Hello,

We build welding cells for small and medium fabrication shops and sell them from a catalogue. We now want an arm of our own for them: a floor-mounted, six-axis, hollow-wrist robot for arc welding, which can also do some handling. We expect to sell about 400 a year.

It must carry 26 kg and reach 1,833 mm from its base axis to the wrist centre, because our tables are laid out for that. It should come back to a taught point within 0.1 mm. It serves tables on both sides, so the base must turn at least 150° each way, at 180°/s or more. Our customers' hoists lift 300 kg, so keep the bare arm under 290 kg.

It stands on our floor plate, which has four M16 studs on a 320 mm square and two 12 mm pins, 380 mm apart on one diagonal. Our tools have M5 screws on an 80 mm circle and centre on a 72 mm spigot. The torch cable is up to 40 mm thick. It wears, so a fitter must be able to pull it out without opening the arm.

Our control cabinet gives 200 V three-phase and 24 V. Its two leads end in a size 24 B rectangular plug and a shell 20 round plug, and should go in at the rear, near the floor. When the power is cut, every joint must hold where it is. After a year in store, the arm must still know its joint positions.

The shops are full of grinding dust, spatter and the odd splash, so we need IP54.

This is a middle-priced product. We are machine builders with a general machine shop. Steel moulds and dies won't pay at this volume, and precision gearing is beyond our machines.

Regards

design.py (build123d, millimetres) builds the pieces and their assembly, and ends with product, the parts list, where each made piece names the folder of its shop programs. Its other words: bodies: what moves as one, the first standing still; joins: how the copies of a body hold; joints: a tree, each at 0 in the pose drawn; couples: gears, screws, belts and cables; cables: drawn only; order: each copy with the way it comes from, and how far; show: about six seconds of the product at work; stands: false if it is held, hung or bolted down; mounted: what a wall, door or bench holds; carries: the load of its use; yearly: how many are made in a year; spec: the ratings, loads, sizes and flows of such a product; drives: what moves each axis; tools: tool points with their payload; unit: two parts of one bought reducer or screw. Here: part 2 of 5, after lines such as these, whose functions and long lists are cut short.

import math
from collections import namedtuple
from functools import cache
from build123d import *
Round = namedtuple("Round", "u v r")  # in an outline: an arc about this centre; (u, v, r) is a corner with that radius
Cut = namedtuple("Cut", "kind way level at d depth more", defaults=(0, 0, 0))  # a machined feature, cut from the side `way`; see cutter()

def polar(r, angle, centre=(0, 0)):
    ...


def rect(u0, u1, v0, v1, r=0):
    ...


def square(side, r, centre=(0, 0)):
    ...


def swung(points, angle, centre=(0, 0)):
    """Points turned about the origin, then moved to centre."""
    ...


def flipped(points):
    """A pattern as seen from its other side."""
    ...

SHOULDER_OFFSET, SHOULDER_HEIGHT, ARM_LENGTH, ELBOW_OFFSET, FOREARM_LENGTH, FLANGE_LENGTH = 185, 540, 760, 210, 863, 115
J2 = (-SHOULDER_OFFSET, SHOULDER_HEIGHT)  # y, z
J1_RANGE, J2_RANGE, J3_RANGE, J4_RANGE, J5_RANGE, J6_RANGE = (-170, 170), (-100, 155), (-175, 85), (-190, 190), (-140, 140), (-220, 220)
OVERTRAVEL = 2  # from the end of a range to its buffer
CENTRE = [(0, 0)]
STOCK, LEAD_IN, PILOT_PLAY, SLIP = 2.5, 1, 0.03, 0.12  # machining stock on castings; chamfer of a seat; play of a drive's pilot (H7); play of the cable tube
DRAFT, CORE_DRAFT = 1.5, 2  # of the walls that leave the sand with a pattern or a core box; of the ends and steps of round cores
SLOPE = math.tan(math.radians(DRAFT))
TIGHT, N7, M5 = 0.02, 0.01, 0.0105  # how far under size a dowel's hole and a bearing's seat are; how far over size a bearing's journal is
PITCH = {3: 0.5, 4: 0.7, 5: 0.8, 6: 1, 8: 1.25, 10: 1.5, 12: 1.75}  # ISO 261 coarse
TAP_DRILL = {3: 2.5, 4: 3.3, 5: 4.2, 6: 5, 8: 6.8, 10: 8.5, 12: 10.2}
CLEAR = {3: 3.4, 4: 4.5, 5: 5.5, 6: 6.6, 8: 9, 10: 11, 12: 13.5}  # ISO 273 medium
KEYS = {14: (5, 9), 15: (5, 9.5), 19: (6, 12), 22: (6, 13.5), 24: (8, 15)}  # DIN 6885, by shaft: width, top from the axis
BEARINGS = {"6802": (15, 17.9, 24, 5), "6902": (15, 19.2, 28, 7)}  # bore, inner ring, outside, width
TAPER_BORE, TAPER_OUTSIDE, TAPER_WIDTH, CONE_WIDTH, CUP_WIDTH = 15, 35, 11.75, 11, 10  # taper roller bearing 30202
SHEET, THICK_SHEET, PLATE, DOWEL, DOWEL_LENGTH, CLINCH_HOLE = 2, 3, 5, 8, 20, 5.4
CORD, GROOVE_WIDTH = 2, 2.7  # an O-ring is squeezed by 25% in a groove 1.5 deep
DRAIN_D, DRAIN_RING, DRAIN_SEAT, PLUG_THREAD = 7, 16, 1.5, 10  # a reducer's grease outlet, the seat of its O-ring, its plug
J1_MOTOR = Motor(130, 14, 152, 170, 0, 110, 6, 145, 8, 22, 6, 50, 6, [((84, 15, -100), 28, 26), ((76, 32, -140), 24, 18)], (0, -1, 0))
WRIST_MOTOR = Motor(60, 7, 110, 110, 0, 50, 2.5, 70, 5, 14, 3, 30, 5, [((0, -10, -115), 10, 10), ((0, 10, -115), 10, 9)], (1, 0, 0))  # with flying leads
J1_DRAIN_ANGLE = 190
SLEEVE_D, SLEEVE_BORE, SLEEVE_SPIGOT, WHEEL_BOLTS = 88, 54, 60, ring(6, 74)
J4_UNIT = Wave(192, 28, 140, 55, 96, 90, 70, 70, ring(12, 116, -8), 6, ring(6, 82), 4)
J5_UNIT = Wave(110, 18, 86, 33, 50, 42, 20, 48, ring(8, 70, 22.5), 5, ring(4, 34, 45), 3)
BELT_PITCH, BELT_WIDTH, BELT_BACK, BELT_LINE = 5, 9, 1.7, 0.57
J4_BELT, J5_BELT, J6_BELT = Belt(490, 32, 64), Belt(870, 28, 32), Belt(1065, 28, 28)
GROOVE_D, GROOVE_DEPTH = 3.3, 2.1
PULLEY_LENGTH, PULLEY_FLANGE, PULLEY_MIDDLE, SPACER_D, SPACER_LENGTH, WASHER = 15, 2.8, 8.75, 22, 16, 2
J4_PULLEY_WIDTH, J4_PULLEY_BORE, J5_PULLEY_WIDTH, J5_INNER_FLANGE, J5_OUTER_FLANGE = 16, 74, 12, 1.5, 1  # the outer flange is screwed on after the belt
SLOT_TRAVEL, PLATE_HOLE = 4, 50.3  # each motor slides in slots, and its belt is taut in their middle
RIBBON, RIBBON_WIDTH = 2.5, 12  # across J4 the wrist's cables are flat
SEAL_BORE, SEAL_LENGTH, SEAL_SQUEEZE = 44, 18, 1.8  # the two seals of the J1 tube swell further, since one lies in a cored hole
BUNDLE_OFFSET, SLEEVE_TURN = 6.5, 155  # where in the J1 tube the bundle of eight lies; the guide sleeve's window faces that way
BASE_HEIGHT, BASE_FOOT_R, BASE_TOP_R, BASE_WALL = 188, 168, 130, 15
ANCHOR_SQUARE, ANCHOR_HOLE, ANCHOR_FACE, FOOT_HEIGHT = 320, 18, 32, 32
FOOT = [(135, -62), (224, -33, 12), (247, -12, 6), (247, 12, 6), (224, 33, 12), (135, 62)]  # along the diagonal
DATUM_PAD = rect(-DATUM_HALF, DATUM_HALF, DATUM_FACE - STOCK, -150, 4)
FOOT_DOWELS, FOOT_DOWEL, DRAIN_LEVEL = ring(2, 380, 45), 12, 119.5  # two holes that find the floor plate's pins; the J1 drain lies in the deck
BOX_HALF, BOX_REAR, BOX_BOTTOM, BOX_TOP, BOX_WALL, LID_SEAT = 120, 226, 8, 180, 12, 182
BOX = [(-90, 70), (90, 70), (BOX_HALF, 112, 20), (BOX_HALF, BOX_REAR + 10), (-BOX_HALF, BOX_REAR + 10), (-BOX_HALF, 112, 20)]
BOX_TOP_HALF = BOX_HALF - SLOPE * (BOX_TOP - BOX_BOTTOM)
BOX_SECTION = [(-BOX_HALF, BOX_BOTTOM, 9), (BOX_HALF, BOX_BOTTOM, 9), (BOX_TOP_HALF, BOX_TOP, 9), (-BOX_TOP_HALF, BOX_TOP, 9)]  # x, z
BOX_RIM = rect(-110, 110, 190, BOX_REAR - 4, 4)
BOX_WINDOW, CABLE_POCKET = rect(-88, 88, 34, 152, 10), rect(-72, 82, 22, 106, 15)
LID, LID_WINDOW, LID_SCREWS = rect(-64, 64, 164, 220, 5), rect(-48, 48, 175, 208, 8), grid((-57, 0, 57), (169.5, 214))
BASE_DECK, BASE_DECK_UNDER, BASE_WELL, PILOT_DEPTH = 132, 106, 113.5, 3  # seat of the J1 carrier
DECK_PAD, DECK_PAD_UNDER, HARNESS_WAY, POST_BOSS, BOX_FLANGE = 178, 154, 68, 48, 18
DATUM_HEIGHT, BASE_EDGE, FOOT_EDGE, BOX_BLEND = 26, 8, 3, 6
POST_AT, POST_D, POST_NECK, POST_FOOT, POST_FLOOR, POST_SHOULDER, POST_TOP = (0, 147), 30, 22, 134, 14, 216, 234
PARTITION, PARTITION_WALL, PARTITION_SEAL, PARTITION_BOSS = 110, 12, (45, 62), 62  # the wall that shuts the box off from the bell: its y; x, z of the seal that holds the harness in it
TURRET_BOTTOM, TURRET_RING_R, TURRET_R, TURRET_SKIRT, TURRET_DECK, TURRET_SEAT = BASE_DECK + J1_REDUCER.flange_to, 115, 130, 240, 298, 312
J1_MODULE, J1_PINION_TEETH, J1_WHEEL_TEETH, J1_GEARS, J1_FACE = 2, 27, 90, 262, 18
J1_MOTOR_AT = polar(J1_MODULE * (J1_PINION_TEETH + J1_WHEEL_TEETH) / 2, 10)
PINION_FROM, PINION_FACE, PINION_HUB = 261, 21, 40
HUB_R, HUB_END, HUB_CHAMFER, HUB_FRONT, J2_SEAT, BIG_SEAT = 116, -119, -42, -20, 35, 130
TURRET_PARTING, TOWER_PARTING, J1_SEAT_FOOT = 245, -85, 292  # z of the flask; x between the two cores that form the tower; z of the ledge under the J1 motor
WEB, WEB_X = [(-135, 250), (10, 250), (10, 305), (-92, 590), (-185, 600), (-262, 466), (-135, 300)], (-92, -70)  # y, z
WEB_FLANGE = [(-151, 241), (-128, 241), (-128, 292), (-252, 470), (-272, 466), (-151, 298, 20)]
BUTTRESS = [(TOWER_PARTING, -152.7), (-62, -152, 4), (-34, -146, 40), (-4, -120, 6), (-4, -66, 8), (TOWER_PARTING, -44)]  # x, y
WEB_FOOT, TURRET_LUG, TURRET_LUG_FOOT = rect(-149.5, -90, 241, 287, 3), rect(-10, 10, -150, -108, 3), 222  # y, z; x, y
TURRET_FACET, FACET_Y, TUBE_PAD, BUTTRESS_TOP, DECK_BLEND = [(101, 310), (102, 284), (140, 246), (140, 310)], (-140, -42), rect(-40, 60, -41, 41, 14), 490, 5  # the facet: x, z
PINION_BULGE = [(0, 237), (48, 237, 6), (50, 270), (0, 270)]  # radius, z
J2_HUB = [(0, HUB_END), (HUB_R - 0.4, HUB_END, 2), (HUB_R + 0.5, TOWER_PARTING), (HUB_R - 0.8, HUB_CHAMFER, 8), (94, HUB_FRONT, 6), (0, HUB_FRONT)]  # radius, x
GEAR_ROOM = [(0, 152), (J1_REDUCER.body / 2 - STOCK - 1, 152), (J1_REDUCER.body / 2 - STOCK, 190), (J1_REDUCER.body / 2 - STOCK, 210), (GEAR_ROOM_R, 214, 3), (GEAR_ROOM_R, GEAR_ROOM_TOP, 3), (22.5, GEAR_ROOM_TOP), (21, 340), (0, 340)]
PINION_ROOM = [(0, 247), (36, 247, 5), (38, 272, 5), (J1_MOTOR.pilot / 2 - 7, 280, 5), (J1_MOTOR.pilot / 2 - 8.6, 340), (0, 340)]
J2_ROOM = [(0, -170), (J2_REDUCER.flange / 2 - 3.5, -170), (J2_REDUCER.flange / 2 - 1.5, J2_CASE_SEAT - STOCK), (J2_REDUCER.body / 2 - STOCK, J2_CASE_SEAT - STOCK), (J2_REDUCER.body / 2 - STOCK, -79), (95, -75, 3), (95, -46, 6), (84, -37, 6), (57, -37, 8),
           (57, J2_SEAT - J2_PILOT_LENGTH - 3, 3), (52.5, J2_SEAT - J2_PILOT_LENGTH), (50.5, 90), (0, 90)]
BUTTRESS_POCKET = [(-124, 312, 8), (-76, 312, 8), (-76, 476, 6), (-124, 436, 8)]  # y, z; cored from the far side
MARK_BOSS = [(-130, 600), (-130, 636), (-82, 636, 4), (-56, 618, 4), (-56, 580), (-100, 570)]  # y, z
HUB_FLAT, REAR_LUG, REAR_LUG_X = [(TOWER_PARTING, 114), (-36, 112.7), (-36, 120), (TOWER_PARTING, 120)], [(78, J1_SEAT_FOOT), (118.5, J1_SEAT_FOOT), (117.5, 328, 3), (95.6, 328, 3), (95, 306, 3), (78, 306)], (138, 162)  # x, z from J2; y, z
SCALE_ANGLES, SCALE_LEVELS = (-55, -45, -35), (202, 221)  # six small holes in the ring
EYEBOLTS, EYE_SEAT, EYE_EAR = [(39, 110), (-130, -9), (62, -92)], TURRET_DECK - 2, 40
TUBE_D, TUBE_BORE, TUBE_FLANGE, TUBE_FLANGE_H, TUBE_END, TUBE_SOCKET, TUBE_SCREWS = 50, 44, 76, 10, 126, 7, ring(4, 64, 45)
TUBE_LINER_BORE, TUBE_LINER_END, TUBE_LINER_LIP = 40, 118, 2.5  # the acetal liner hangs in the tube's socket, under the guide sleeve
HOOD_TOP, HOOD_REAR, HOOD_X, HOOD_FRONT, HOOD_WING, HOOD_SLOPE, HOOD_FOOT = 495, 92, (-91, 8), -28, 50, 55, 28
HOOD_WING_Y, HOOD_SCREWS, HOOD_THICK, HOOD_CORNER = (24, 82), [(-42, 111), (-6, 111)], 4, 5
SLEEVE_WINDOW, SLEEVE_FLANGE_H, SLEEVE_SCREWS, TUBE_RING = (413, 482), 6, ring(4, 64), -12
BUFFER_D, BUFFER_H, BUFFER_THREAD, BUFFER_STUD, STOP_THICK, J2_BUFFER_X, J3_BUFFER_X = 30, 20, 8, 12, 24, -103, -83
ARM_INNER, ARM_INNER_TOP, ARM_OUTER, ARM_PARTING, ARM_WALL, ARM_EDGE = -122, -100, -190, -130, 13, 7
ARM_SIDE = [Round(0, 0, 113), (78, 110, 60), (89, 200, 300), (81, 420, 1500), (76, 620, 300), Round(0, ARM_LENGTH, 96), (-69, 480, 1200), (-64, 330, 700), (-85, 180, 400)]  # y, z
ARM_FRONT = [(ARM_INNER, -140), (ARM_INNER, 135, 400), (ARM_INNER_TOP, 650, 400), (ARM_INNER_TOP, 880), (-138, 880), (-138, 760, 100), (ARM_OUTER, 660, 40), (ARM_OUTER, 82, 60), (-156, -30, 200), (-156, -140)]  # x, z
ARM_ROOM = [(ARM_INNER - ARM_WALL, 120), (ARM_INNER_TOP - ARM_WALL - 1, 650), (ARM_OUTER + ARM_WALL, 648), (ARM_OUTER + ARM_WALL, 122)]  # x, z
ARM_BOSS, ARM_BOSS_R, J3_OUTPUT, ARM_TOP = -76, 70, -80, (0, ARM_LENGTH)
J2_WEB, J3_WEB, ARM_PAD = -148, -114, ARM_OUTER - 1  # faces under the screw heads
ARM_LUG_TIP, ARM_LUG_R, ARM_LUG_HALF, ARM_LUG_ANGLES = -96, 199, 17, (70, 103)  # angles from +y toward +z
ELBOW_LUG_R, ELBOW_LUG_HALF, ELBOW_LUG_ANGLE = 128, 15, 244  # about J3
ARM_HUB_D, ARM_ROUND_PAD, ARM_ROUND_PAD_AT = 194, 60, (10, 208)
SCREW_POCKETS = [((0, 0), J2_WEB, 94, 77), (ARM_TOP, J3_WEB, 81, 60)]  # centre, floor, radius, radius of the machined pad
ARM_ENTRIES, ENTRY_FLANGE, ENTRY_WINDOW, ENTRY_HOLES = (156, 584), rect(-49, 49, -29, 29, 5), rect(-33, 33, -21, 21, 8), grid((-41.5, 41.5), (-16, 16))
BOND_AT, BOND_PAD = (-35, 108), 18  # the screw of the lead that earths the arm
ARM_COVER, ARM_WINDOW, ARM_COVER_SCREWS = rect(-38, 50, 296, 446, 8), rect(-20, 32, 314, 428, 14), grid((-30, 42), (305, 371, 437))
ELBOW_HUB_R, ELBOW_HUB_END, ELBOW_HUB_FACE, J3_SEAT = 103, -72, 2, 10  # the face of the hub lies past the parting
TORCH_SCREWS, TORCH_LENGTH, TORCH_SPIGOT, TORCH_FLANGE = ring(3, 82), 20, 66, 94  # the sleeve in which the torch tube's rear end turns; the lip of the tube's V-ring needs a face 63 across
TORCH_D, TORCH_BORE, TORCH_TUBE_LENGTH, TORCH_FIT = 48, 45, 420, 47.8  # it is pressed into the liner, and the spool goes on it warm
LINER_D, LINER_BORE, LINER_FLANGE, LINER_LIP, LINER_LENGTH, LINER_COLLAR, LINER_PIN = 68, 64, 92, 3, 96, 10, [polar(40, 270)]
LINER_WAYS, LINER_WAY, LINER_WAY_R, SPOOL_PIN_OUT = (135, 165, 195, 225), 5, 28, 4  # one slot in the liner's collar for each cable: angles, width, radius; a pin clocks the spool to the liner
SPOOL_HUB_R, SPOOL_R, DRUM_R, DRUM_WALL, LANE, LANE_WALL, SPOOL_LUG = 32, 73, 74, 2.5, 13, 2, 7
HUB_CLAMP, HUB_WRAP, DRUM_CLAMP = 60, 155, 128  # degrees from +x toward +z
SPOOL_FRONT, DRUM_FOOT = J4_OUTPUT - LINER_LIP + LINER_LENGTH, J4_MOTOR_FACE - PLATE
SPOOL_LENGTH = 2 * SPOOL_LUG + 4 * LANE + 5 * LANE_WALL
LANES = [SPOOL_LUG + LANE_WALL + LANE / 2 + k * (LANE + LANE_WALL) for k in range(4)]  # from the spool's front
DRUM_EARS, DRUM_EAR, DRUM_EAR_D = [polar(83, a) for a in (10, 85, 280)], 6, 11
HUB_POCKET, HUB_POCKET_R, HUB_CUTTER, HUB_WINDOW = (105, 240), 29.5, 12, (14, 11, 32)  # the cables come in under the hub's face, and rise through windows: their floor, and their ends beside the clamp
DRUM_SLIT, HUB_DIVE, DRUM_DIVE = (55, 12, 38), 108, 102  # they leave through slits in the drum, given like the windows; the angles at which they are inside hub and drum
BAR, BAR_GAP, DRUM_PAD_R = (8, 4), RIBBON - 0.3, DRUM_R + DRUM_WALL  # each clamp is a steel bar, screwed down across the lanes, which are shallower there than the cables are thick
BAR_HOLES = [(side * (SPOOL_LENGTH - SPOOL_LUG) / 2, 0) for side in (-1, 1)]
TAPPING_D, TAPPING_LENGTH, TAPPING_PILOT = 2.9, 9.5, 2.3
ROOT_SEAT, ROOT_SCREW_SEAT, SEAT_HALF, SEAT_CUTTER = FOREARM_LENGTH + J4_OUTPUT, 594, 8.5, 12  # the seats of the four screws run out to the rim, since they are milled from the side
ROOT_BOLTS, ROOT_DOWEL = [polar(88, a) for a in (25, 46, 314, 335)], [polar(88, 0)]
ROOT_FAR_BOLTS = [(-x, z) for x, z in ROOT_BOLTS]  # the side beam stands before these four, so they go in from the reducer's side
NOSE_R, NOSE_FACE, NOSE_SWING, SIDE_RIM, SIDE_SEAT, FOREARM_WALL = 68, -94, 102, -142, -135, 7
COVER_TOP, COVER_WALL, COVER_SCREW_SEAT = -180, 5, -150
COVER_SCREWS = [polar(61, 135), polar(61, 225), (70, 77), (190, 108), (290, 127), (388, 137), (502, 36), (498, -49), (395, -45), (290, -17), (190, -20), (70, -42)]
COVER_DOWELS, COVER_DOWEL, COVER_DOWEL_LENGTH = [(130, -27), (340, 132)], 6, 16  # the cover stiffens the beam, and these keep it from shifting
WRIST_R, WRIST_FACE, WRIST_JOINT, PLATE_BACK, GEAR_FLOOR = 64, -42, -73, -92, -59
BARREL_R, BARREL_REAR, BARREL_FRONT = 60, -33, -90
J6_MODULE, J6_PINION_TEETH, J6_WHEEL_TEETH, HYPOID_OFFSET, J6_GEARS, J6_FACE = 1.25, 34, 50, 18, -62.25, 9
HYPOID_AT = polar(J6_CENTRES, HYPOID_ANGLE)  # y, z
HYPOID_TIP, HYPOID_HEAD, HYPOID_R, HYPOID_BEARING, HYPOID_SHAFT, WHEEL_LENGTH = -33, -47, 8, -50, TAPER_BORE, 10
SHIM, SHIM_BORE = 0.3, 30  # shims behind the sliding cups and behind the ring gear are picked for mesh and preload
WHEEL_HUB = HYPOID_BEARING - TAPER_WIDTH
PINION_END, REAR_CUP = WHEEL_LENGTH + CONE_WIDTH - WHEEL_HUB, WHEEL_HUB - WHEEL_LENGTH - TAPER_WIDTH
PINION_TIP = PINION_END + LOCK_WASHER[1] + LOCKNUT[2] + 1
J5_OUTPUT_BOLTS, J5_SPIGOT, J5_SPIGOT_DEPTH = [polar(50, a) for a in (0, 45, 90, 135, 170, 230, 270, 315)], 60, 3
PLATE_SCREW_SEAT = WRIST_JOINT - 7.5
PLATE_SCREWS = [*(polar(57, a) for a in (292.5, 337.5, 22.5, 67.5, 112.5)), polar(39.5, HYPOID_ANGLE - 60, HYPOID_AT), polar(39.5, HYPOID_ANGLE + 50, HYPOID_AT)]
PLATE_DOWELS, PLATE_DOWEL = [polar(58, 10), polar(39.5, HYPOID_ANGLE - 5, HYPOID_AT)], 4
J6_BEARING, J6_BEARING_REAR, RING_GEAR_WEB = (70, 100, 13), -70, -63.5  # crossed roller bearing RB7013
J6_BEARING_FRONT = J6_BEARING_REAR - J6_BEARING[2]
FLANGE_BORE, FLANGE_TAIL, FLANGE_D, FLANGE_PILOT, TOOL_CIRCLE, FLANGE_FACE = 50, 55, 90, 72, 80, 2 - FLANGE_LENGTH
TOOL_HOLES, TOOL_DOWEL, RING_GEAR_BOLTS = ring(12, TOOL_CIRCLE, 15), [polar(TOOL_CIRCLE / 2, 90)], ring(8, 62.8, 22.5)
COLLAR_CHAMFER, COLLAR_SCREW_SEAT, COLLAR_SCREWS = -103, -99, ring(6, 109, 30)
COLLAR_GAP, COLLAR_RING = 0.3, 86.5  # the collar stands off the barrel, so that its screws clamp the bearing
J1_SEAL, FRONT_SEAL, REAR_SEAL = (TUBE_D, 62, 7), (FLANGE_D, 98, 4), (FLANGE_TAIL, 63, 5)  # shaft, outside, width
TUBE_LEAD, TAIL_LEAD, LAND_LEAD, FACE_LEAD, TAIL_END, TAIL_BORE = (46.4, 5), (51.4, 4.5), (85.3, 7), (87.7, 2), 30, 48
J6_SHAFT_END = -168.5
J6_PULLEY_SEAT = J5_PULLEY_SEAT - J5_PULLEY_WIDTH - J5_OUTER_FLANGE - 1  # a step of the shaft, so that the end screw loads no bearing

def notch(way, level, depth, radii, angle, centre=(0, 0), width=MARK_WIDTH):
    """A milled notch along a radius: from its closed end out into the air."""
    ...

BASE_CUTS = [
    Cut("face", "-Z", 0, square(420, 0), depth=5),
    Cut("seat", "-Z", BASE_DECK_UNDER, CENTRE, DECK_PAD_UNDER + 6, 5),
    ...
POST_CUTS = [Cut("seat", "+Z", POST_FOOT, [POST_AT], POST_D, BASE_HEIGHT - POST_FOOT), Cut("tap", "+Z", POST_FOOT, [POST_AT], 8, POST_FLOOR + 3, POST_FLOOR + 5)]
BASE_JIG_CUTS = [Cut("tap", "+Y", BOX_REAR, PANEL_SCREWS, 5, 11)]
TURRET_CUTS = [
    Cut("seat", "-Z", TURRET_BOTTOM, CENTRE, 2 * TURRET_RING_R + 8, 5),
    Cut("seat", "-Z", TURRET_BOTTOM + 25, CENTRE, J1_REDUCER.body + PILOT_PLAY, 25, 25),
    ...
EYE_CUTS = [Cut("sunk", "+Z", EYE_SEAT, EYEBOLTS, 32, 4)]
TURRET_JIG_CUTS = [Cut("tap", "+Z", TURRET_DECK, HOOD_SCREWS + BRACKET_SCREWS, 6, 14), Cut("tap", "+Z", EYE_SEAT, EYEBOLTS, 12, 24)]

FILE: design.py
ROOT_JIG_CUTS = [
    Cut("hole", "+Y", ROOT_SEAT, ROOT_BOLTS, CLEAR[8], ROOT_SEAT - ROOT_SCREW_SEAT + 1),
    Cut("tap", "+Y", ROOT_SEAT, ROOT_FAR_BOLTS, 8, 20),
    Cut("pin", "+Y", ROOT_SEAT, ROOT_DOWEL, DOWEL - TIGHT, 12),
    Cut("pin", "+Y", ROOT_SEAT - LINER_LIP, LINER_PIN, PLATE_DOWEL - TIGHT, 8.5),
]
COVER_CUTS = [
    Cut("face", "+X", SIDE_RIM, rect(-90, 530, -90, 160), depth=5),
    Cut("sunk", "-X", COVER_SCREW_SEAT, COVER_SCREWS, 9.5, 31),
    Cut("hole", "+X", SIDE_RIM, COVER_SCREWS, CLEAR[5], 9),
    Cut("ream", "+X", SIDE_RIM, COVER_DOWELS, COVER_DOWEL + 0.02, 7),
]
WRIST_CUTS = [
    Cut("face", "-X", WRIST_JOINT, rect(-105, 75, -75, 75), depth=5),
    Cut("seat", "-X", HYPOID_TIP - 2, [HYPOID_AT], 21, 30),
    Cut("bore", "-X", HYPOID_BEARING + SHIM, [HYPOID_AT], TAPER_OUTSIDE + 0.02, HYPOID_BEARING + SHIM - GEAR_FLOOR, HYPOID_BEARING + SHIM - GEAR_FLOOR),
    Cut("tap", "-X", WRIST_JOINT, PLATE_SCREWS, 4, 11),
    Cut("ream", "-X", WRIST_JOINT, PLATE_DOWELS, PLATE_DOWEL - TIGHT, 7),
    Cut("seat", "-Y", BARREL_FRONT, CENTRE, 2 * BARREL_R + 2, 6),
    Cut("bore", "-Y", J6_BEARING_REAR, CENTRE, J6_BEARING[1], J6_BEARING_REAR - BARREL_FRONT, J6_BEARING_REAR - BARREL_FRONT),
    Cut("tap", "-Y", BARREL_FRONT, COLLAR_SCREWS, 4, 9),
    Cut("bore", "+Y", BARREL_REAR - REAR_SEAL[2], CENTRE, REAR_SEAL[1], REAR_SEAL[2], REAR_SEAL[2]),
]
CUP_DEPTH = WRIST_JOINT - REAR_CUP + SHIM
GEAR_PLATE_CUTS = [
    Cut("bore", "+X", WRIST_JOINT - BEARINGS["6902"][3], CENTRE, BEARINGS["6902"][2] - N7, BEARINGS["6902"][3], BEARINGS["6902"][3]),
    Cut("seat", "+X", PLATE_BACK - 1, CENTRE, 22, 13),
    Cut("bore", "+X", REAR_CUP - SHIM, [HYPOID_AT], TAPER_OUTSIDE + 0.02, CUP_DEPTH, CUP_DEPTH),
    Cut("seat", "+X", -PINION_TIP - 0.5, [HYPOID_AT], SHIM_BORE - 0.5, PINION_TIP + REAR_CUP + 1),
    Cut("ream", "+X", WRIST_JOINT, PLATE_DOWELS, PLATE_DOWEL + 0.02, 6),
    Cut("hole", "+X", WRIST_JOINT, PLATE_SCREWS, CLEAR[4], 9),
    Cut("bore", "-X", PLATE_BACK + J5_SPIGOT_DEPTH, CENTRE, J5_SPIGOT + 0.02, J5_SPIGOT_DEPTH, J5_SPIGOT_DEPTH),
    Cut("sunk", "-X", PLATE_SCREW_SEAT, PLATE_SCREWS, 7.5, PLATE_SCREW_SEAT - PLATE_BACK + 0.5),
    Cut("tap", "-X", PLATE_BACK, J5_OUTPUT_BOLTS, 4, 9),
    notch("-X", PLATE_BACK + 6, 6, (WRIST_R - 1, WRIST_R + 4), 90),
]

# ---------------------------------------------------------------- turned pieces: outside and inside as (diameter, z), each from its low end
Turning = namedtuple("Turning", "outside inside cuts grooves", defaults=((), (), ()))
Groove = namedtuple("Groove", "d root level width")
J1_WHEEL_D, J1_PINION_D, J6_PINION_D, J6_WHEEL_D = (m * (z + 2) for m, z in ((J1_MODULE, J1_WHEEL_TEETH), (J1_MODULE, J1_PINION_TEETH), (J6_MODULE, J6_PINION_TEETH), (J6_MODULE, J6_WHEEL_TEETH)))


def tip_d(teeth):
    """The outside of a toothed pulley."""
    return round(teeth * BELT_PITCH / math.pi - 2 * BELT_LINE, 2)


def shaft(*steps, lead=0.5):
    """An outside of (diameter, from, to) steps, chamfered at both ends."""
    points = [p for d, a, b in steps for p in ((d, a), (d, b))]
    (d0, z0), (d1, z1) = points[0], points[-1]
    return [(d0 - 2 * lead, z0), (d0, z0 + lead), *points[1:-1], (d1, z1 - lead), (d1 - 2 * lead, z1)]


def bored(*steps, lead=0.5):
    """An inside of (diameter, from, to) steps, chamfered at both mouths."""
    points = [p for d, a, b in steps for p in ((d, a), (d, b))]
    (d0, z0), (d1, z1) = points[0], points[-1]
    return [(d0 + 2 * lead, z0), (d0, z0 + lead), *points[1:-1], (d1, z1 - lead), (d1 + 2 * lead, z1)]


def o_ring_groove(seat, level):
    return Groove(seat, seat - 1.5 * CORD, level, GROOVE_WIDTH)


def coned(outside, tip, length):
    """An outside with a cone in place of the chamfer at its low end."""
    (_, end), (d, _), *rest = outside
    return [(tip, end), (d, end + length), *rest]


def plain(d, bore, length):
    """A ring with a chamfer on the face that leaves the lathe first."""
    return Turning([(d, 0), (d, length - 0.3), (d - 0.6, length)], [(bore, 0), (bore, length)])


PINION_LENGTH = TURRET_SEAT - J1_MOTOR.collar - PINION_FROM
SLEEVE_FOOT = TURRET_SEAT + TUBE_FLANGE_H
SLEEVE_LENGTH, POST_LENGTH, POST_SCREW_SEAT = HOOD_TOP - HOOD_THICK - 3 - SLEEVE_FOOT, POST_TOP - POST_FOOT, POST_SHOULDER + 6
J1_WHEEL = Turning(shaft((J1_WHEEL_D, 0, J1_FACE)), bored((SLEEVE_SPIGOT + 0.04, 0, J1_FACE)), [Cut("sunk", "+Z", J1_FACE - 6, WHEEL_BOLTS, 9.5, 7), Cut("hole", "+Z", J1_FACE - 6, WHEEL_BOLTS, CLEAR[5], 12.5)])
J1_PINION = Turning(shaft((J1_PINION_D, 0, PINION_FACE), (PINION_HUB, PINION_FACE, PINION_LENGTH)), bored((J1_MOTOR.shaft + 0.02, 0, PINION_LENGTH)))
TUBE_TIP, TUBE_FLOOR, TUBE_LINER_TIP = TUBE_END - TURRET_SEAT, TUBE_FLANGE_H - TUBE_SOCKET, TUBE_LINER_END - (SLEEVE_FOOT - TUBE_SOCKET)
CABLE_TUBE = Turning(coned(shaft((TUBE_D, TUBE_TIP, 0), (TUBE_FLANGE, 0, TUBE_FLANGE_H)), *TUBE_LEAD), bored((TUBE_BORE, TUBE_TIP, TUBE_FLOOR), (TUBE_D, TUBE_FLOOR, TUBE_FLANGE_H), lead=0.3),
                     [Cut("hole", "+Z", TUBE_FLANGE_H, TUBE_SCREWS, CLEAR[5], TUBE_FLANGE_H + 0.5), Cut("tap", "+Z", TUBE_FLANGE_H, SLEEVE_SCREWS, 4, 7.2, 8.3)], [o_ring_groove(TUBE_D, TUBE_RING)])
TUBE_LINER = Turning(shaft((TUBE_BORE - 0.2, TUBE_LINER_TIP, 0), (TUBE_D - 0.3, 0, TUBE_LINER_LIP), lead=0.3), bored((TUBE_LINER_BORE, TUBE_LINER_TIP, TUBE_LINER_LIP), lead=1))
SLEEVE_TIP = TUBE_LINER_LIP + 0.2 - TUBE_SOCKET
GUIDE_SLEEVE = Turning(shaft((TUBE_D - 0.2, SLEEVE_TIP, 0), (TUBE_FLANGE, 0, SLEEVE_FLANGE_H), (TUBE_D, SLEEVE_FLANGE_H, SLEEVE_LENGTH)), bored((SEAL_BORE, SLEEVE_TIP, SLEEVE_LENGTH)),
                       [Cut("hole", "-Z", 0, swung(at, -SLEEVE_TURN), d, SLEEVE_FLANGE_H + 0.5) for at, d in ((SLEEVE_SCREWS, CLEAR[4]), (TUBE_SCREWS, 9))])
GUIDE_WINDOW = Cut("face", "+X", -6, rect(-40, 40, *(z - SLEEVE_FOOT for z in SLEEVE_WINDOW)), depth=35)
STOP_POST = Turning(shaft((POST_D - 0.1, 0, POST_SHOULDER - POST_FOOT - 4), (POST_NECK, POST_SHOULDER - POST_FOOT + 2, POST_LENGTH)), bored((CLEAR[8], 0, POST_SCREW_SEAT - POST_FOOT), (14, POST_SCREW_SEAT - POST_FOOT, POST_LENGTH)))
LINER = Turning(shaft((LINER_FLANGE, 0, LINER_LIP), (LINER_D, LINER_LIP, LINER_LENGTH)), bored((LINER_BORE, 0, LINER_LENGTH - LINER_COLLAR), (TORCH_FIT, LINER_LENGTH - LINER_COLLAR, LINER_LENGTH), lead=1),
                [Cut("hole", "-Z", 0, flipped(LINER_PIN), PLATE_DOWEL + 0.2, LINER_LIP + 0.5), Cut("hole", "+Z", LINER_LENGTH, [(LINER_WAY_R, 0)], PLATE_DOWEL + 0.2, SPOOL_PIN_OUT + 1),
                 *(Cut("notch", "+Z", LINER_LENGTH - LINER_COLLAR - 1, swung([Round(LINER_WAY_R, side * (RIBBON_WIDTH + 1 - LINER_WAY) / 2, LINER_WAY / 2) for side in (-1, 1)], -a), depth=LINER_COLLAR + 1) for a in LINER_WAYS)])
TORCH_SLEEVE = Turning(shaft((TORCH_FLANGE, 0, LINER_LIP), (TORCH_SPIGOT, LINER_LIP, TORCH_LENGTH)), bored((TORCH_BORE, 0, LINER_LIP), (TORCH_D + 0.5, LINER_LIP, TORCH_LENGTH), lead=1), [Cut("hole", "-Z", 0, TORCH_SCREWS, CLEAR[4], LINER_LIP + 0.5)])
# spool and drum: z is the distance behind the spool's front, and +x points to the clamp
lane_slots = lambda floor, near, far, top: [Cut("notch", "+X", floor, [Round(y, z, LANE / 2 - 0.1) for y in (near, far)], depth=top - floor) for z in LANES]
bar_pilots = lambda r: Cut("hole", "+X", r + BAR_GAP, swung([(0, x) for x, _ in BAR_HOLES], 0, (0, SPOOL_LENGTH / 2)), TAPPING_PILOT, TAPPING_LENGTH - BAR[1] + 1.5)
SPOOL_COLLAR, DRUM_D, DRUM_START = 2 * (SPOOL_HUB_R + 3), 2 * (DRUM_PAD_R + BAR_GAP), DRUM_FOOT - SPOOL_FRONT
SPOOL_PIN, DRUM_HOLES = polar(LINER_WAY_R, HUB_CLAMP), swung(flipped(DRUM_EARS), DRUM_CLAMP)
SPOOL = Turning([(2 * SPOOL_R, 0), (2 * SPOOL_R, SPOOL_LENGTH - SPOOL_LUG), (SPOOL_COLLAR, SPOOL_LENGTH - SPOOL_LUG), (SPOOL_COLLAR, SPOOL_LENGTH)], [(TORCH_FIT, 0), (TORCH_FIT, SPOOL_LENGTH - 1), (TORCH_FIT + 1, SPOOL_LENGTH)],
                [Cut("notch", "+X", SPOOL_HUB_R + BAR_GAP, [Round(0, z, HUB_CUTTER / 2) for z in (-8, SPOOL_LENGTH + 8)], depth=SPOOL_R - SPOOL_HUB_R - BAR_GAP),
                 *lane_slots(HUB_WINDOW[0], -HUB_WINDOW[1], -HUB_WINDOW[2], SPOOL_HUB_R), bar_pilots(SPOOL_HUB_R), Cut("hole", "-Z", 0, [SPOOL_PIN], PLATE_DOWEL - 0.1, 10.5 - SPOOL_PIN_OUT)],
                [*(Groove(2 * SPOOL_R, 2 * SPOOL_HUB_R, z, LANE) for z in LANES[::-1]), Groove(2 * SPOOL_R, SPOOL_COLLAR, SPOOL_LUG / 2 - 0.1, SPOOL_LUG + 0.2)])
SPOOL_POCKET = Cut("pocket", "-Z", LANES[-1] + LANE / 2 + 0.2, [polar(HUB_POCKET_R - HUB_CUTTER / 2, HUB_CLAMP - a) for a in (HUB_POCKET[0], sum(HUB_POCKET) / 2, HUB_POCKET[1])], HUB_CUTTER)
DRUM_FLANGE_D = 2 * math.hypot(*DRUM_EARS[0]) + DRUM_EAR_D + 1
DRUM = Turning([(DRUM_FLANGE_D, DRUM_START), (DRUM_FLANGE_D, DRUM_START + DRUM_EAR), (DRUM_D, DRUM_START + DRUM_EAR), (DRUM_D, SPOOL_LENGTH)], [(2 * DRUM_R, DRUM_START), (2 * DRUM_R, SPOOL_LENGTH - 1), (2 * DRUM_R + 2, SPOOL_LENGTH)],
               [*lane_slots(*DRUM_SLIT, DRUM_D / 2), bar_pilots(DRUM_PAD_R), Cut("hole", "-Z", DRUM_START, DRUM_HOLES, CLEAR[4], DRUM_EAR + 0.5)], [Groove(DRUM_D, 2 * DRUM_PAD_R, z, LANE) for z in LANES[::-1]])
DRUM_OUTLINE = [p for at in DRUM_HOLES[::-1] for p in (Round(*at, DRUM_EAR_D / 2), Round(0, 0, DRUM_D / 2 + 0.3))]
J4_PULLEY = Turning(shaft((tip_d(J4_BELT.driven), 0, J4_PULLEY_WIDTH)), bored((J4_PULLEY_BORE + 0.04, 0, J4_PULLEY_WIDTH)), [Cut("hole", "+Z", J4_PULLEY_WIDTH, J4_UNIT.pulley_bolts, CLEAR[4], J4_PULLEY_WIDTH + 0.5)])
J5_FLANGE_D = round(tip_d(J5_BELT.driven) + 2 * PULLEY_FLANGE)
J5_PULLEY = Turning(shaft((J5_UNIT.bore - 0.04, -2, 0), (J5_FLANGE_D, 0, J5_INNER_FLANGE), (tip_d(J5_BELT.driven), J5_INNER_FLANGE, J5_PULLEY_WIDTH), lead=0.3),
                    bored((17, -2, J5_PULLEY_WIDTH - 6), (21, J5_PULLEY_WIDTH - 6, J5_PULLEY_WIDTH - 5), (BEARINGS["6802"][2] - N7, J5_PULLEY_WIDTH - 5, J5_PULLEY_WIDTH), lead=0.3),
                    [Cut("hole", "+Z", J5_PULLEY_WIDTH, J5_UNIT.pulley_bolts, CLEAR[3], J5_PULLEY_WIDTH + 0.5)])
PULLEY_SPACER, END_WASHER, PINION_WASHER = plain(SPACER_D, WRIST_MOTOR.shaft + 0.5, SPACER_LENGTH), plain(20, CLEAR[5], WASHER), plain(32, CLEAR[6], 3)
# the J6 shaft and wheel: z is the distance from the wrist centre; flange and collar: the distance ahead of it
J6_KEY_AT, WHEEL_KEY_AT, KEY_LENGTH = 161.5, WHEEL_LENGTH / 2 - WHEEL_HUB, 10
J6_SHAFT = Turning(shaft((J6_PINION_D, -J6_GEARS - 0.75, J6_FACE - J6_GEARS + 0.25), (18, J6_FACE - J6_GEARS + 0.25, -WRIST_JOINT), (15 + M5, -WRIST_JOINT, 8 - WRIST_JOINT), (14.98, 8 - WRIST_JOINT, -J6_PULLEY_SEAT),
                         (WRIST_MOTOR.shaft - 0.02, -J6_PULLEY_SEAT, -J6_SHAFT_END)), (), [Cut("tap", "+Z", -J6_SHAFT_END, CENTRE, 5, 11)])
J6_WHEEL = Turning([(23, -WHEEL_HUB), (23, -J6_GEARS), (J6_WHEEL_D, -J6_GEARS), (J6_WHEEL_D, J6_FACE - J6_GEARS), (23, J6_FACE - J6_GEARS), (23, WHEEL_LENGTH - WHEEL_HUB)],
                   bored((HYPOID_SHAFT + 0.02, -WHEEL_HUB, WHEEL_LENGTH - WHEEL_HUB), lead=0.3))
LAND = 3 - J6_BEARING_FRONT
FLANGE = Turning([(TAIL_LEAD[0], TAIL_END), (FLANGE_TAIL, TAIL_END + TAIL_LEAD[1]), (FLANGE_TAIL, 0.2 - J6_BEARING_REAR), (J6_BEARING[0], 0.2 - J6_BEARING_REAR), (J6_BEARING[0], -J6_BEARING_FRONT), (79, -J6_BEARING_FRONT), (79, LAND),
                  (LAND_LEAD[0], LAND), (FLANGE_D, LAND + LAND_LEAD[1]), (FLANGE_D, -FLANGE_FACE - FACE_LEAD[1]), (FACE_LEAD[0], -FLANGE_FACE), (FLANGE_PILOT, -FLANGE_FACE), (FLANGE_PILOT, FLANGE_LENGTH - 0.5), (FLANGE_PILOT - 1, FLANGE_LENGTH)],
                 bored((TAIL_BORE, TAIL_END, TAIL_END + 6), (FLANGE_BORE, TAIL_END + 6, FLANGE_LENGTH)),
                 [Cut("tap", "+Z", -FLANGE_FACE, TOOL_HOLES, 5, 10), Cut("ream", "+Z", -FLANGE_FACE, TOOL_DOWEL, 5, 8), notch("+Z", -FLANGE_FACE - 1, 1, (FLANGE_D / 2 - 2, FLANGE_D / 2 + 3), 0)])
FLANGE_JIG_CUTS = [Cut("tap", "-Z", 0.2 - J6_BEARING_REAR, RING_GEAR_BOLTS, 4, 8)]

COLLAR = Turning([(J6_BEARING[1] - 1.1, -J6_BEARING_FRONT), (J6_BEARING[1] - 0.1, 0.5 - J6_BEARING_FRONT), (J6_BEARING[1] - 0.1, COLLAR_GAP - BARREL_FRONT), (2 * BARREL_R, COLLAR_GAP - BARREL_FRONT), (2 * BARREL_R, -COLLAR_CHAMFER), (FRONT_SEAL[1] + 4, -FLANGE_FACE - 1)],
                 bored((FLANGE_D + 2, -J6_BEARING_FRONT, -FLANGE_FACE - 1 - FRONT_SEAL[2]), (FRONT_SEAL[1], -FLANGE_FACE - 1 - FRONT_SEAL[2], -FLANGE_FACE - 1)),
                 [Cut("sunk", "+Z", -COLLAR_SCREW_SEAT, COLLAR_SCREWS, 7.5, 14), Cut("hole", "+Z", -COLLAR_SCREW_SEAT, COLLAR_SCREWS, CLEAR[4], BARREL_FRONT - COLLAR_SCREW_SEAT + 0.5), notch("+Z", -COLLAR_CHAMFER + 2, 7, (BARREL_R - 6, BARREL_R + 3), 0)], [o_ring_groove(J6_BEARING[1], COLLAR_RING)])

# ---------------------------------------------------------------- end stops and grease ports
# A stop: the centre of its joint, the lug's radius, half width and angle when it meets the buffer, the way that it comes, and the buffer's x.
Stop = namedtuple("Stop", "centre r half angle way x")
J2_STOPS = [Stop(J2, ARM_LUG_R, ARM_LUG_HALF, ARM_LUG_ANGLES[0] + J2_RANGE[0] - OVERTRAVEL, -1, J2_BUFFER_X), Stop(J2, ARM_LUG_R, ARM_LUG_HALF, ARM_LUG_ANGLES[1] + J2_RANGE[1] + OVERTRAVEL, 1, J2_BUFFER_X)]
J3_STOPS = [Stop((0, 0), ELBOW_LUG_R, ELBOW_LUG_HALF, ELBOW_LUG_ANGLE - J3_RANGE[1] - OVERTRAVEL, -1, J3_BUFFER_X), Stop((0, 0), ELBOW_LUG_R, ELBOW_LUG_HALF, ELBOW_LUG_ANGLE - J3_RANGE[0] + OVERTRAVEL, 1, J3_BUFFER_X)]
# A port: the axis of its gear room, the centre, the level along the axis, the outside radius, the angle, the wall, the thread, and the way along the axis that its flat runs out, with draft
# Grease goes in at a nipple on the motor's side and out at a plug on the output's side, so that it passes through the gears; J2 and J3 drain through the lower arm. The taper threads of their nipples and of J1's need no flat.
Port = namedtuple("Port", "axis centre level r angle wall thread draws", defaults=(6, 0))
BASE_PORTS = [Port("Z", (0, 0), DRAIN_LEVEL, 143, J1_DRAIN_ANGLE, 78, PLUG_THREAD, 1)]
TURRET_PORTS = [Port("Z", (0, 0), 270, TURRET_R + 0.8, 110, 37), Port("X", J2, -58, HUB_R + 0.8, 15, 26)]
ELBOW_PORTS = [Port("X", (0, 0), -21, ELBOW_HUB_R + 1.5, 30, 29)]
WRIST_PORTS = [Port("X", (0, 0), -65, WRIST_R, 315, 17, draws=-1), Port("Y", (0, 0), -50, BARREL_R, 270, 15, PLUG_THREAD)]
SCALE_HOLES = [Port("Z", (0, 0), z, TURRET_RING_R + 1, a, 6, 3) for z in SCALE_LEVELS for a in SCALE_ANGLES]


# ---------------------------------------------------------------- sketching and machining aids
def spot(axis, level, p=(0, 0)):
    """The point (u, v) of the plane square to an axis: u, v are y, z for X; x, z for Y; x, y for Z."""
    return Vector({"X": (level, p[0], p[1]), "Y": (p[0], level, p[1]), "Z": (p[0], p[1], level)}[axis[-1]])


def unit(way):
    return spot(way, -1 if way[0] == "-" else 1)


def stand(way, level, p=(0, 0), turn=0):
    """A place on that plane whose z points along `way` and whose x lies `turn` degrees from u toward v."""
    return Plane(origin=spot(way, level, p), x_dir=spot(way, 0, polar(1, turn)), z_dir=unit(way)).location


def corners(points, inset=0):
    """An outline as (start, middle or None, end) of each corner's arc, anticlockwise."""
    if sum(a[0] * b[1] - a[1] * b[0] for a, b in zip(points, points[1:] + points[:1])) < 0:
        points = points[::-1]
    lines = []
    for a, b in zip(points, points[1:] + points[:1]):
        ra, rb = (p.r if isinstance(p, Round) else 0 for p in (a, b))
        span = complex(b[0] - a[0], b[1] - a[1])
        lean = -math.asin((rb - ra) / abs(span))
        along = span / abs(span) * complex(math.cos(lean), math.sin(lean))
        lines.append((complex(a[0], a[1]) - 1j * along * (ra - inset), along))
    arcs = []
    for p, (p0, d0), (p1, d1) in zip(points, lines[-1:] + lines[:-1], lines):
        bend = math.atan2((d1 / d0).imag, (d1 / d0).real)
        if isinstance(p, Round):
            centre, r, bend = complex(p.u, p.v), p.r - inset, bend % math.tau
        else:
            tip = p0 + d0 * ((p1 - p0) / d1).imag / (d0 / d1).imag
            if len(p) < 3 or not p[2]:
                arcs.append((tip, None, tip))
                continue
            r = max(p[2] - inset, min(p[2], 3)) if bend > 0 else -p[2] - inset
            centre = tip - d0 * r * math.tan(bend / 2) + 1j * d0 * r
        arcs.append(tuple(centre - 1j * r * d0 * complex(math.cos(t), math.sin(t)) for t in (0, bend / 2, bend)))
    return arcs


def sketch(points, place, inset=0):
    arcs, edges = corners(points, inset), []
    at = lambda c: place((c.real, c.imag))
    for (a, middle, b), following in zip(arcs, arcs[1:] + arcs[:1]):
        if middle is not None:
            edges.append(Edge.make_three_point_arc(at(a), at(middle), at(b)))
        if abs(following[0] - b) > 1e-6:
            edges.append(Edge.make_line(at(b), at(following[0])))
    return Face(Wire(edges))


def prism(axis, points, start, end, inset=0, edge=(0, 0)):
    """An outline extruded along an axis; edge: the fillets at its start and its end."""
    face = sketch(points, lambda p: spot(axis, start, p), inset)
    solid = extrude(face, abs(end - start), spot(axis, end - start).normalized(), mode=Mode.PRIVATE).solid()
    for level, r in zip((start, end), edge):
        if r:
            solid = solid.fillet(r, [e for e in solid.edges() if all(abs((e @ t).dot(unit(axis)) - level) < 1e-4 for t in (0, 0.5, 1))])
    return solid


def drafted(axis, points, start, end, inset=0, edge=0, angle=DRAFT):
    """An outline that narrows by the draft from start to end, where it has the fillet `edge`."""
    face, way = sketch(points, lambda p: spot(axis, start, p), inset), spot(axis, end - start)
    solid = Solid.extrude_taper(face if face.normal_at().dot(way) > 0 else -face, way, angle)
    return solid.fillet(edge, solid.faces().sort_by(Axis((0, 0, 0), way))[-1].edges()) if edge else solid


def footed(axis, points, start, end, edge=0, angle=DRAFT):
    """The same, where the outline is that of the narrow end."""
    return drafted(axis, points, start, end, -round(abs(end - start) * math.tan(math.radians(angle)), 1), edge, angle)


def parted(axis, points, low, parting, high, inset=0, edge=(0, 0)):
    """An outline that narrows both ways from a parting."""
    return drafted(axis, points, parting, low, inset, edge[0]) + drafted(axis, points, parting, high, inset, edge[1])


def turned(points, axis="Z", centre=(0, 0)):
    """A profile of (radius, level) revolved about an axis."""
    face = sketch(points, lambda p: spot(axis, p[1], polar(p[0], -90, centre)))
    return revolve(face, Axis(spot(axis, 0, centre), unit(axis)), mode=Mode.PRIVATE).solid()


def cored(points, axis="Z", centre=(0, 0)):
    """A round room whose core box is split through its axis: each step of the rising profile slopes toward the wide side."""
    points, slope = [list(p) for p in points], math.tan(math.radians(CORE_DRAFT))
    for a, b in [(a, b) for a, b in zip(points, points[1:]) if a[1] == b[1]]:
        max(a, b)[1] += slope * (b[0] - a[0])
    return turned(points, axis, centre)


def rod(d, start, end, axis="Z", centre=(0, 0), bore=0):
    return turned([(bore / 2, start), (d / 2, start), (d / 2, end), (bore / 2, end)], axis, centre)


def boss(d, start, end, axis="Z", centre=(0, 0)):
    """A round that narrows by the draft from start to end."""
    return turned([(0, start), (d / 2, start), (d / 2 - SLOPE * abs(end - start), end), (0, end)], axis, centre)


def cutter(cut, point=20):
    """What a machined feature takes away, as a profile of (radius, height above its level).
    seat, bore, sunk: a round floor at level, cleared `depth` above it; a seat or bore has a lead-in at the height `more`.
    hole, ream, pin (reamed in a jig): from level `depth` down; tap: the same, threaded, and drilled to `more` (else 4 pitches deeper). point: the slope of the drill's point."""
    r = cut.d / 2
    if cut.kind in ("seat", "bore") and cut.more:
        return [(0, 0), (r, 0), (r, cut.more - LEAD_IN), (r + LEAD_IN, cut.more), (r + LEAD_IN, cut.more + 0.01), (0, cut.more + 0.01)]
    if cut.kind in ("seat", "bore", "sunk"):
        return [(0, 0), (r, 0), (r, cut.depth), (0, cut.depth)]
    core, deep = (TAP_DRILL[cut.d] / 2, cut.more or cut.depth + 4 * PITCH[cut.d]) if cut.kind == "tap" else (r - 0.1, cut.depth + 2) if cut.kind == "ream" else (r, cut.depth)
    steps = [(core, -cut.depth), (r, -cut.depth)] if deep > cut.depth else []
    return [(0, -deep - core * math.tan(math.radians(point))), (core if steps else r, -deep), *steps, (r, 0.01), (0, 0.01)]


def machine(cuts):
    """Takes the machined features off the part being built. face, notch: all beyond level, inside the outline `at`, which is widened by `more`."""
    for cut in cuts:
        side = -1 if cut.way[0] == "-" else 1
        if cut.kind in ("face", "notch"):
            add(prism(cut.way, cut.at, cut.level, cut.level + side * cut.depth, -cut.more), mode=Mode.SUBTRACT)
        else:
            add([turned([(r, cut.level + side * h) for r, h in cutter(cut)], cut.way[-1], p) for p in cut.at], mode=Mode.SUBTRACT)


def stop_block(stop):
    """The outline of the boss behind a buffer."""
    near = stop.half + BUFFER_H
    return swung(rect(stop.r - 18, stop.r + 18, stop.way * near, stop.way * (near + STOP_THICK), 4), stop.angle, stop.centre)


def stop_plane(stop):
    """The face that a buffer stands on."""
    foot = swung([(stop.r, stop.way * (stop.half + BUFFER_H))], stop.angle, stop.centre)[0]
    return Plane(origin=spot("X", stop.x, foot), x_dir=(1, 0, 0), z_dir=spot("X", 0, polar(1, stop.angle - 90 * stop.way)))


def port_plane(port):
    """The flat of a grease port."""
    return Plane(Plane(origin=spot(port.axis, port.level, polar(port.r - 1, port.angle, port.centre)), x_dir=unit(port.axis), z_dir=spot(port.axis, 0, polar(1, port.angle))).location * Rot(0, port.draws * DRAFT, 0))


def slanted_holes(stops, ports):
    """Tapped holes that lie along no main axis: (their face, the cut)."""
    return [(stop_plane(s), Cut("tap", "+Z", 0, CENTRE, BUFFER_THREAD, BUFFER_STUD + 2)) for s in stops] + [(port_plane(g), Cut("tap", "+Z", 0, CENTRE, g.thread, min(11, g.wall - 2), g.wall)) for g in ports]


def port_flats(ports):
    for g in ports:
        r = g.thread / 2 + 3
        add(port_plane(g).location * (prism("Z", [Round(0, 0, r), Round(20 * g.draws, 0, r + 1)], 0, 4) if g.draws else rod(2 * r, 0, 4)), mode=Mode.SUBTRACT)


def buffer_rooms(stops):
    add([stop_plane(s).location * rod(BUFFER_D + 4, 0, BUFFER_H + BUFFER_STUD + 4) for s in stops], mode=Mode.SUBTRACT)


def drill_slanted(stops, ports):
    add([plane.location * turned(cutter(cut, 31)) for plane, cut in slanted_holes(stops, ports)], mode=Mode.SUBTRACT)


def blank(turning):
    """A turned piece as it leaves the lathe."""
    inside = turning.inside or [(0, turning.outside[0][1]), (0, turning.outside[-1][1])]
    solid = turned([(d / 2, z) for d, z in (*turning.outside, *inside[::-1])])
    for g in turning.grooves:
        solid -= rod(g.d + 1, g.level - g.width / 2, g.level + g.width / 2, bore=g.root)
    return solid


def gear_outline(module, teeth):
    """Involute teeth at 20 degrees, one of them on +x, with a backlash of 0.04 modules."""
    pitch, pressure = module * teeth / 2, math.radians(20)
    base, root, tip = pitch * math.cos(pressure), pitch - 1.25 * module, pitch + module
    involute = lambda a: math.tan(a) - a
    half = lambda r: math.degrees((math.pi / 2 - 0.04) / teeth + involute(pressure) - involute(math.acos(min(base / r, 1))))
    low = max(base, root)
    flank, edges = [low, (low + tip) / 2, tip], []
    for k in range(teeth):
        a, step = 360 * k / teeth, 360 / teeth
        rise, fall = [polar(r, a - half(r)) for r in flank], [polar(r, a + half(r)) for r in flank[::-1]]
        edges += [Edge.make_three_point_arc(*rise), Edge.make_three_point_arc(rise[-1], polar(tip, a), fall[0]), Edge.make_three_point_arc(*fall)]
        floor = [fall[-1], *([polar(root, a + half(low)), polar(root, a + step - half(low))] if low > root else []), polar(low, a + step - half(low))]
        edges += [Edge.make_line(p, q) for p, q in zip(floor, floor[1:])]
    return Face(Wire(edges))


def cut_teeth(module, teeth, low, high):
    gaps = Face(Wire.make_circle(module * (teeth / 2 + 2)), [gear_outline(module, teeth).outer_wire()])
    extrude(gaps.moved(Pos(0, 0, low)), high - low, (0, 0, 1), mode=Mode.SUBTRACT)


def cut_grooves(teeth, low, high):
    centre = tip_d(teeth) / 2 - GROOVE_DEPTH + GROOVE_D / 2
    groove = [Round(centre, 0, GROOVE_D / 2), (centre + 4, -GROOVE_D / 2), (centre + 4, GROOVE_D / 2)]
    add([Rot(0, 0, 360 * k / teeth) * prism("Z", groove, low, high) for k in range(teeth)], mode=Mode.SUBTRACT)


def keyway(d, low, high):
    width, top = KEYS[d]
    return prism("Z", rect(0, top + 0.3, -width / 2 - 0.02, width / 2 + 0.02), low, high)


def key_outline(d, middle, length):
    width = KEYS[d][0]
    return [Round(0, middle + side * (length - width) / 2, width / 2) for side in (-1, 1)]


def key(d, middle, length):
    """A parallel key in a shaft along z, on its +x side."""
    width, top = KEYS[d]
    return prism("X", key_outline(d, middle, length), top - min(width, 7), top)


def slot(centre, d):
    return [Round(centre[0] - SLOT_TRAVEL / 2, centre[1], d / 2), Round(centre[0] + SLOT_TRAVEL / 2, centre[1], d / 2)]


# ---------------------------------------------------------------- castings: the outer body, the rough casting with its stock, the machined piece
def base_cone(wall, low, high, edge=0):
    r = lambda z: BASE_FOOT_R - (BASE_FOOT_R - BASE_TOP_R) * z / BASE_HEIGHT - wall
    return turned([(0, low), (r(low), low, edge if wall and low > 0 else 0), (r(high), high, edge), (0, high)])


@cache
def base_skin():
    with BuildPart() as p:
        add(base_cone(0, -STOCK, BASE_HEIGHT, BASE_EDGE))
        add([drafted("Z", swung(FOOT, a), -STOCK, FOOT_HEIGHT, edge=FOOT_EDGE) for a in (45, 135, 225, 315)])
        fillet([e for e in p.edges(Select.NEW) if e.center().Z > 0], BASE_EDGE)
        add(drafted("Z", DATUM_PAD, -STOCK, DATUM_HEIGHT))
        add(drafted("Z", BOX, BOX_BOTTOM, BOX_TOP + 1) & prism("Y", BOX_SECTION, 0, BOX_REAR + STOCK))
        fillet([e for e in p.edges(Select.NEW) if e.bounding_box().size.Z > FOOT_HEIGHT], BOX_BLEND)
        add(drafted("Z", BOX_RIM, BOX_TOP - 5, LID_SEAT - 0.5))
        add(drafted("Z", LID, BOX_TOP - 5, LID_SEAT + STOCK, inset=-2))
        add(boss(POST_D - 2 * STOCK + 1, BASE_HEIGHT + 1, POST_FOOT + STOCK, "Z", POST_AT), mode=Mode.SUBTRACT)
        port_flats(BASE_PORTS)
    return p.part


@cache
def base_casting():
    box_room = drafted("Y", rect(BOX_WALL - BOX_TOP_HALF, BOX_TOP_HALF - BOX_WALL, FOOT_HEIGHT, BOX_TOP - BOX_WALL, 10), BOX_REAR - BOX_FLANGE, 126) - base_cone(0, 0, BASE_HEIGHT) - rod(POST_BOSS, POST_FOOT - POST_FLOOR, BOX_TOP, "Z", POST_AT)
    with BuildPart() as p:
        add(base_skin())
        add([base_cone(BASE_WALL, -10, BASE_DECK_UNDER + 3, 10), base_cone(BASE_WALL, BASE_DECK - 2, BASE_HEIGHT - 16, 6)], mode=Mode.SUBTRACT)
        add(boss(2 * BASE_WELL + 2, BASE_DECK + 20, BASE_HEIGHT + 1), mode=Mode.SUBTRACT)
        add([rod(DECK_PAD, BASE_DECK - 5, BASE_DECK + PILOT_DEPTH + STOCK), rod(DECK_PAD_UNDER, BASE_DECK_UNDER - STOCK, BASE_DECK_UNDER + 5)])
        add(rod(HARNESS_WAY, 0, BASE_HEIGHT), mode=Mode.SUBTRACT)
        add(footed("Z", rect(-130, 130, PARTITION + 1, 170), BASE_DECK_UNDER + 5, BOX_BOTTOM, angle=1) & base_cone(BASE_WALL / 2, 0, BASE_DECK))
        add(box_room, mode=Mode.SUBTRACT)
        add([footed("Y", BOX_WINDOW, 190, BOX_REAR + 5), footed("Y", CABLE_POCKET, 200, PARTITION + PARTITION_WALL, 5), footed("Z", LID_WINDOW, 190, 160)], mode=Mode.SUBTRACT)
        add(boss(PARTITION_BOSS, PARTITION + 5, PARTITION + SEAL_LENGTH + 2, "Y", PARTITION_SEAL))
        add(rod(SEAL_BORE, PARTITION - 5, PARTITION + 30, "Y", PARTITION_SEAL), mode=Mode.SUBTRACT)
    return p.part


def make_base():
    with BuildPart() as p:
        add(base_casting())
        machine(BASE_CUTS + POST_CUTS + BASE_JIG_CUTS)
        drill_slanted([], BASE_PORTS)
    return p.part


@cache
def turret_skin():
    with BuildPart() as p:
        add(turned([(0, TURRET_SKIRT), (TURRET_R + 0.5, TURRET_SKIRT, 5), (TURRET_R - 1.1, TURRET_DECK, 4), (0, TURRET_DECK)]))
        add(prism("Y", TURRET_FACET, *FACET_Y), mode=Mode.SUBTRACT)
        add([turned([(0, TURRET_SKIRT + 0.5), (EYE_EAR / 2, TURRET_SKIRT + 0.5, 4.5), (EYE_EAR / 2 - 1.6, TURRET_DECK, 2), (0, TURRET_DECK)], "Z", at) for at in EYEBOLTS[:2]])
        add(boss(2 * TURRET_RING_R + 1, TURRET_SKIRT + 5, TURRET_BOTTOM - STOCK))
        add(footed("Z", square(BIG_SEAT, 10, J1_MOTOR_AT), J1_SEAT_FOOT, TURRET_SEAT + STOCK))
        add(drafted("Z", square(BIG_SEAT - 5, 12, J1_MOTOR_AT), J1_SEAT_FOOT, 262, edge=4))
        add(turned(PINION_BULGE, "Z", J1_MOTOR_AT))
        add(footed("Z", TUBE_PAD, TURRET_DECK - 5, TURRET_SEAT + STOCK))
        add(turned(J2_HUB, "X", J2))
        add(footed("X", square(BIG_SEAT, 14, J2), HUB_FRONT - 5, J2_SEAT + STOCK))
        fillet(p.edges(Select.NEW), 4)
        add([parted("X", WEB, WEB_X[0], TOWER_PARTING, WEB_X[1]), parted("X", WEB_FLANGE, WEB_X[0] - 1, TOWER_PARTING, -52)])
        add(prism("Z", BUTTRESS, TURRET_DECK - 12, BUTTRESS_TOP + 2) & drafted("X", rect(-170, -30, 280, BUTTRESS_TOP + 1), TOWER_PARTING, 0))
        fillet(p.edges(Select.NEW).filter_by_position(Axis.Z, TURRET_DECK - 0.1, TURRET_DECK + 0.1), DECK_BLEND)
        add([drafted("X", WEB_FOOT, TOWER_PARTING, 4), parted("Z", TURRET_LUG, TURRET_LUG_FOOT, TURRET_PARTING, TURRET_DECK - 18, -0.5)])
        add([drafted("X", MARK_BOSS, TOWER_PARTING, -108, edge=1.5), prism("X", REAR_LUG, 0, 200) & drafted("Z", rect(*REAR_LUG_X, 70, 125), J1_SEAT_FOOT, 330)])
        add(Pos(0, *J2) * prism("Y", HUB_FLAT, -40, 40), mode=Mode.SUBTRACT)
        buffer_rooms(J2_STOPS)
        add([parted("X", stop_block(s), HUB_END + 1, TOWER_PARTING, WEB_X[1] - 2, edge=(3, 0)) for s in J2_STOPS])
        add(footed("X", BUTTRESS_POCKET, WEB_X[0] - 8, HUB_FRONT - 2, 6), mode=Mode.SUBTRACT)
    return p.part


@cache
def turret_rooms():
    return cored(GEAR_ROOM) + cored(PINION_ROOM, "Z", J1_MOTOR_AT), cored(J2_ROOM, "X", J2)


@cache
def turret_casting():
    with BuildPart() as p:
        add(turret_skin())
        add(turret_rooms(), mode=Mode.SUBTRACT)
    return p.part


def make_turret():
    with BuildPart() as p:
        add(turret_casting())
        machine(TURRET_CUTS + EYE_CUTS + TURRET_JIG_CUTS)
        drill_slanted(J2_STOPS, TURRET_PORTS + SCALE_HOLES)
    return p.part


@cache
def arm_skin():
    lug = lambda r, half: rect(r - 18, r + 18, -half, half, 4)
    with BuildPart() as p:
        add([drafted("X", ARM_SIDE, ARM_PARTING, x) for x in (-220, -60)])
        add(prism("Y", ARM_FRONT, -150, 150), mode=Mode.INTERSECT)
        fillet(p.edges(Select.NEW), ARM_EDGE)
        add(boss(ARM_HUB_D, ARM_INNER - 5, ARM_INNER + STOCK, "X"))
        add(boss(2 * ARM_BOSS_R, ARM_INNER_TOP - 5, ARM_BOSS + STOCK, "X", ARM_TOP))
        fillet(p.edges(Select.NEW), 3)
        add([drafted("X", swung(lug(ARM_LUG_R, ARM_LUG_HALF), a), ARM_PARTING, ARM_LUG_TIP, -0.6, 3) for a in ARM_LUG_ANGLES])
        add(drafted("X", swung(lug(ELBOW_LUG_R, ELBOW_LUG_HALF), ELBOW_LUG_ANGLE, ARM_TOP), ARM_INNER_TOP - 12, ARM_BOSS, -0.6, 3))
        add(boss(ARM_ROUND_PAD, ARM_INNER - 2, ARM_INNER + 6, "X", ARM_ROUND_PAD_AT))
        add([drafted("X", outline, ARM_OUTER + 3, ARM_PAD - STOCK) for outline in (ARM_COVER, square(BOND_PAD, 6, BOND_AT), *(swung(ENTRY_FLANGE, 0, (0, z)) for z in ARM_ENTRIES))])
        for centre, web, r, pad in SCREW_POCKETS:
            add(turned([(0, -220), (r + 3, -220), (r, web + 1, 6), (pad + 2, web + 1), (pad, web - STOCK), (0, web - STOCK)], "X", centre), mode=Mode.SUBTRACT)
    return p.part


@cache
def arm_core():
    """The hollow, with the three windows that carry its core."""
    with BuildPart() as p:
        add(drafted("X", ARM_SIDE, ARM_INNER_TOP, -220, ARM_WALL))
        add(prism("Y", ARM_ROOM, -150, 150), mode=Mode.INTERSECT)
        fillet([e for e in p.edges() if abs((e % 0.5).Z) > 0.5], 5)
        add([drafted("X", w, ARM_OUTER + ARM_WALL + 4, ARM_OUTER - 30, -0.5) for w in (ARM_WINDOW, *(swung(ENTRY_WINDOW, 0, (0, z)) for z in ARM_ENTRIES))])
    return p.part


@cache
def arm_casting():
    with BuildPart() as p:
        add(arm_skin())
        add(arm_core(), mode=Mode.SUBTRACT)
    return p.part
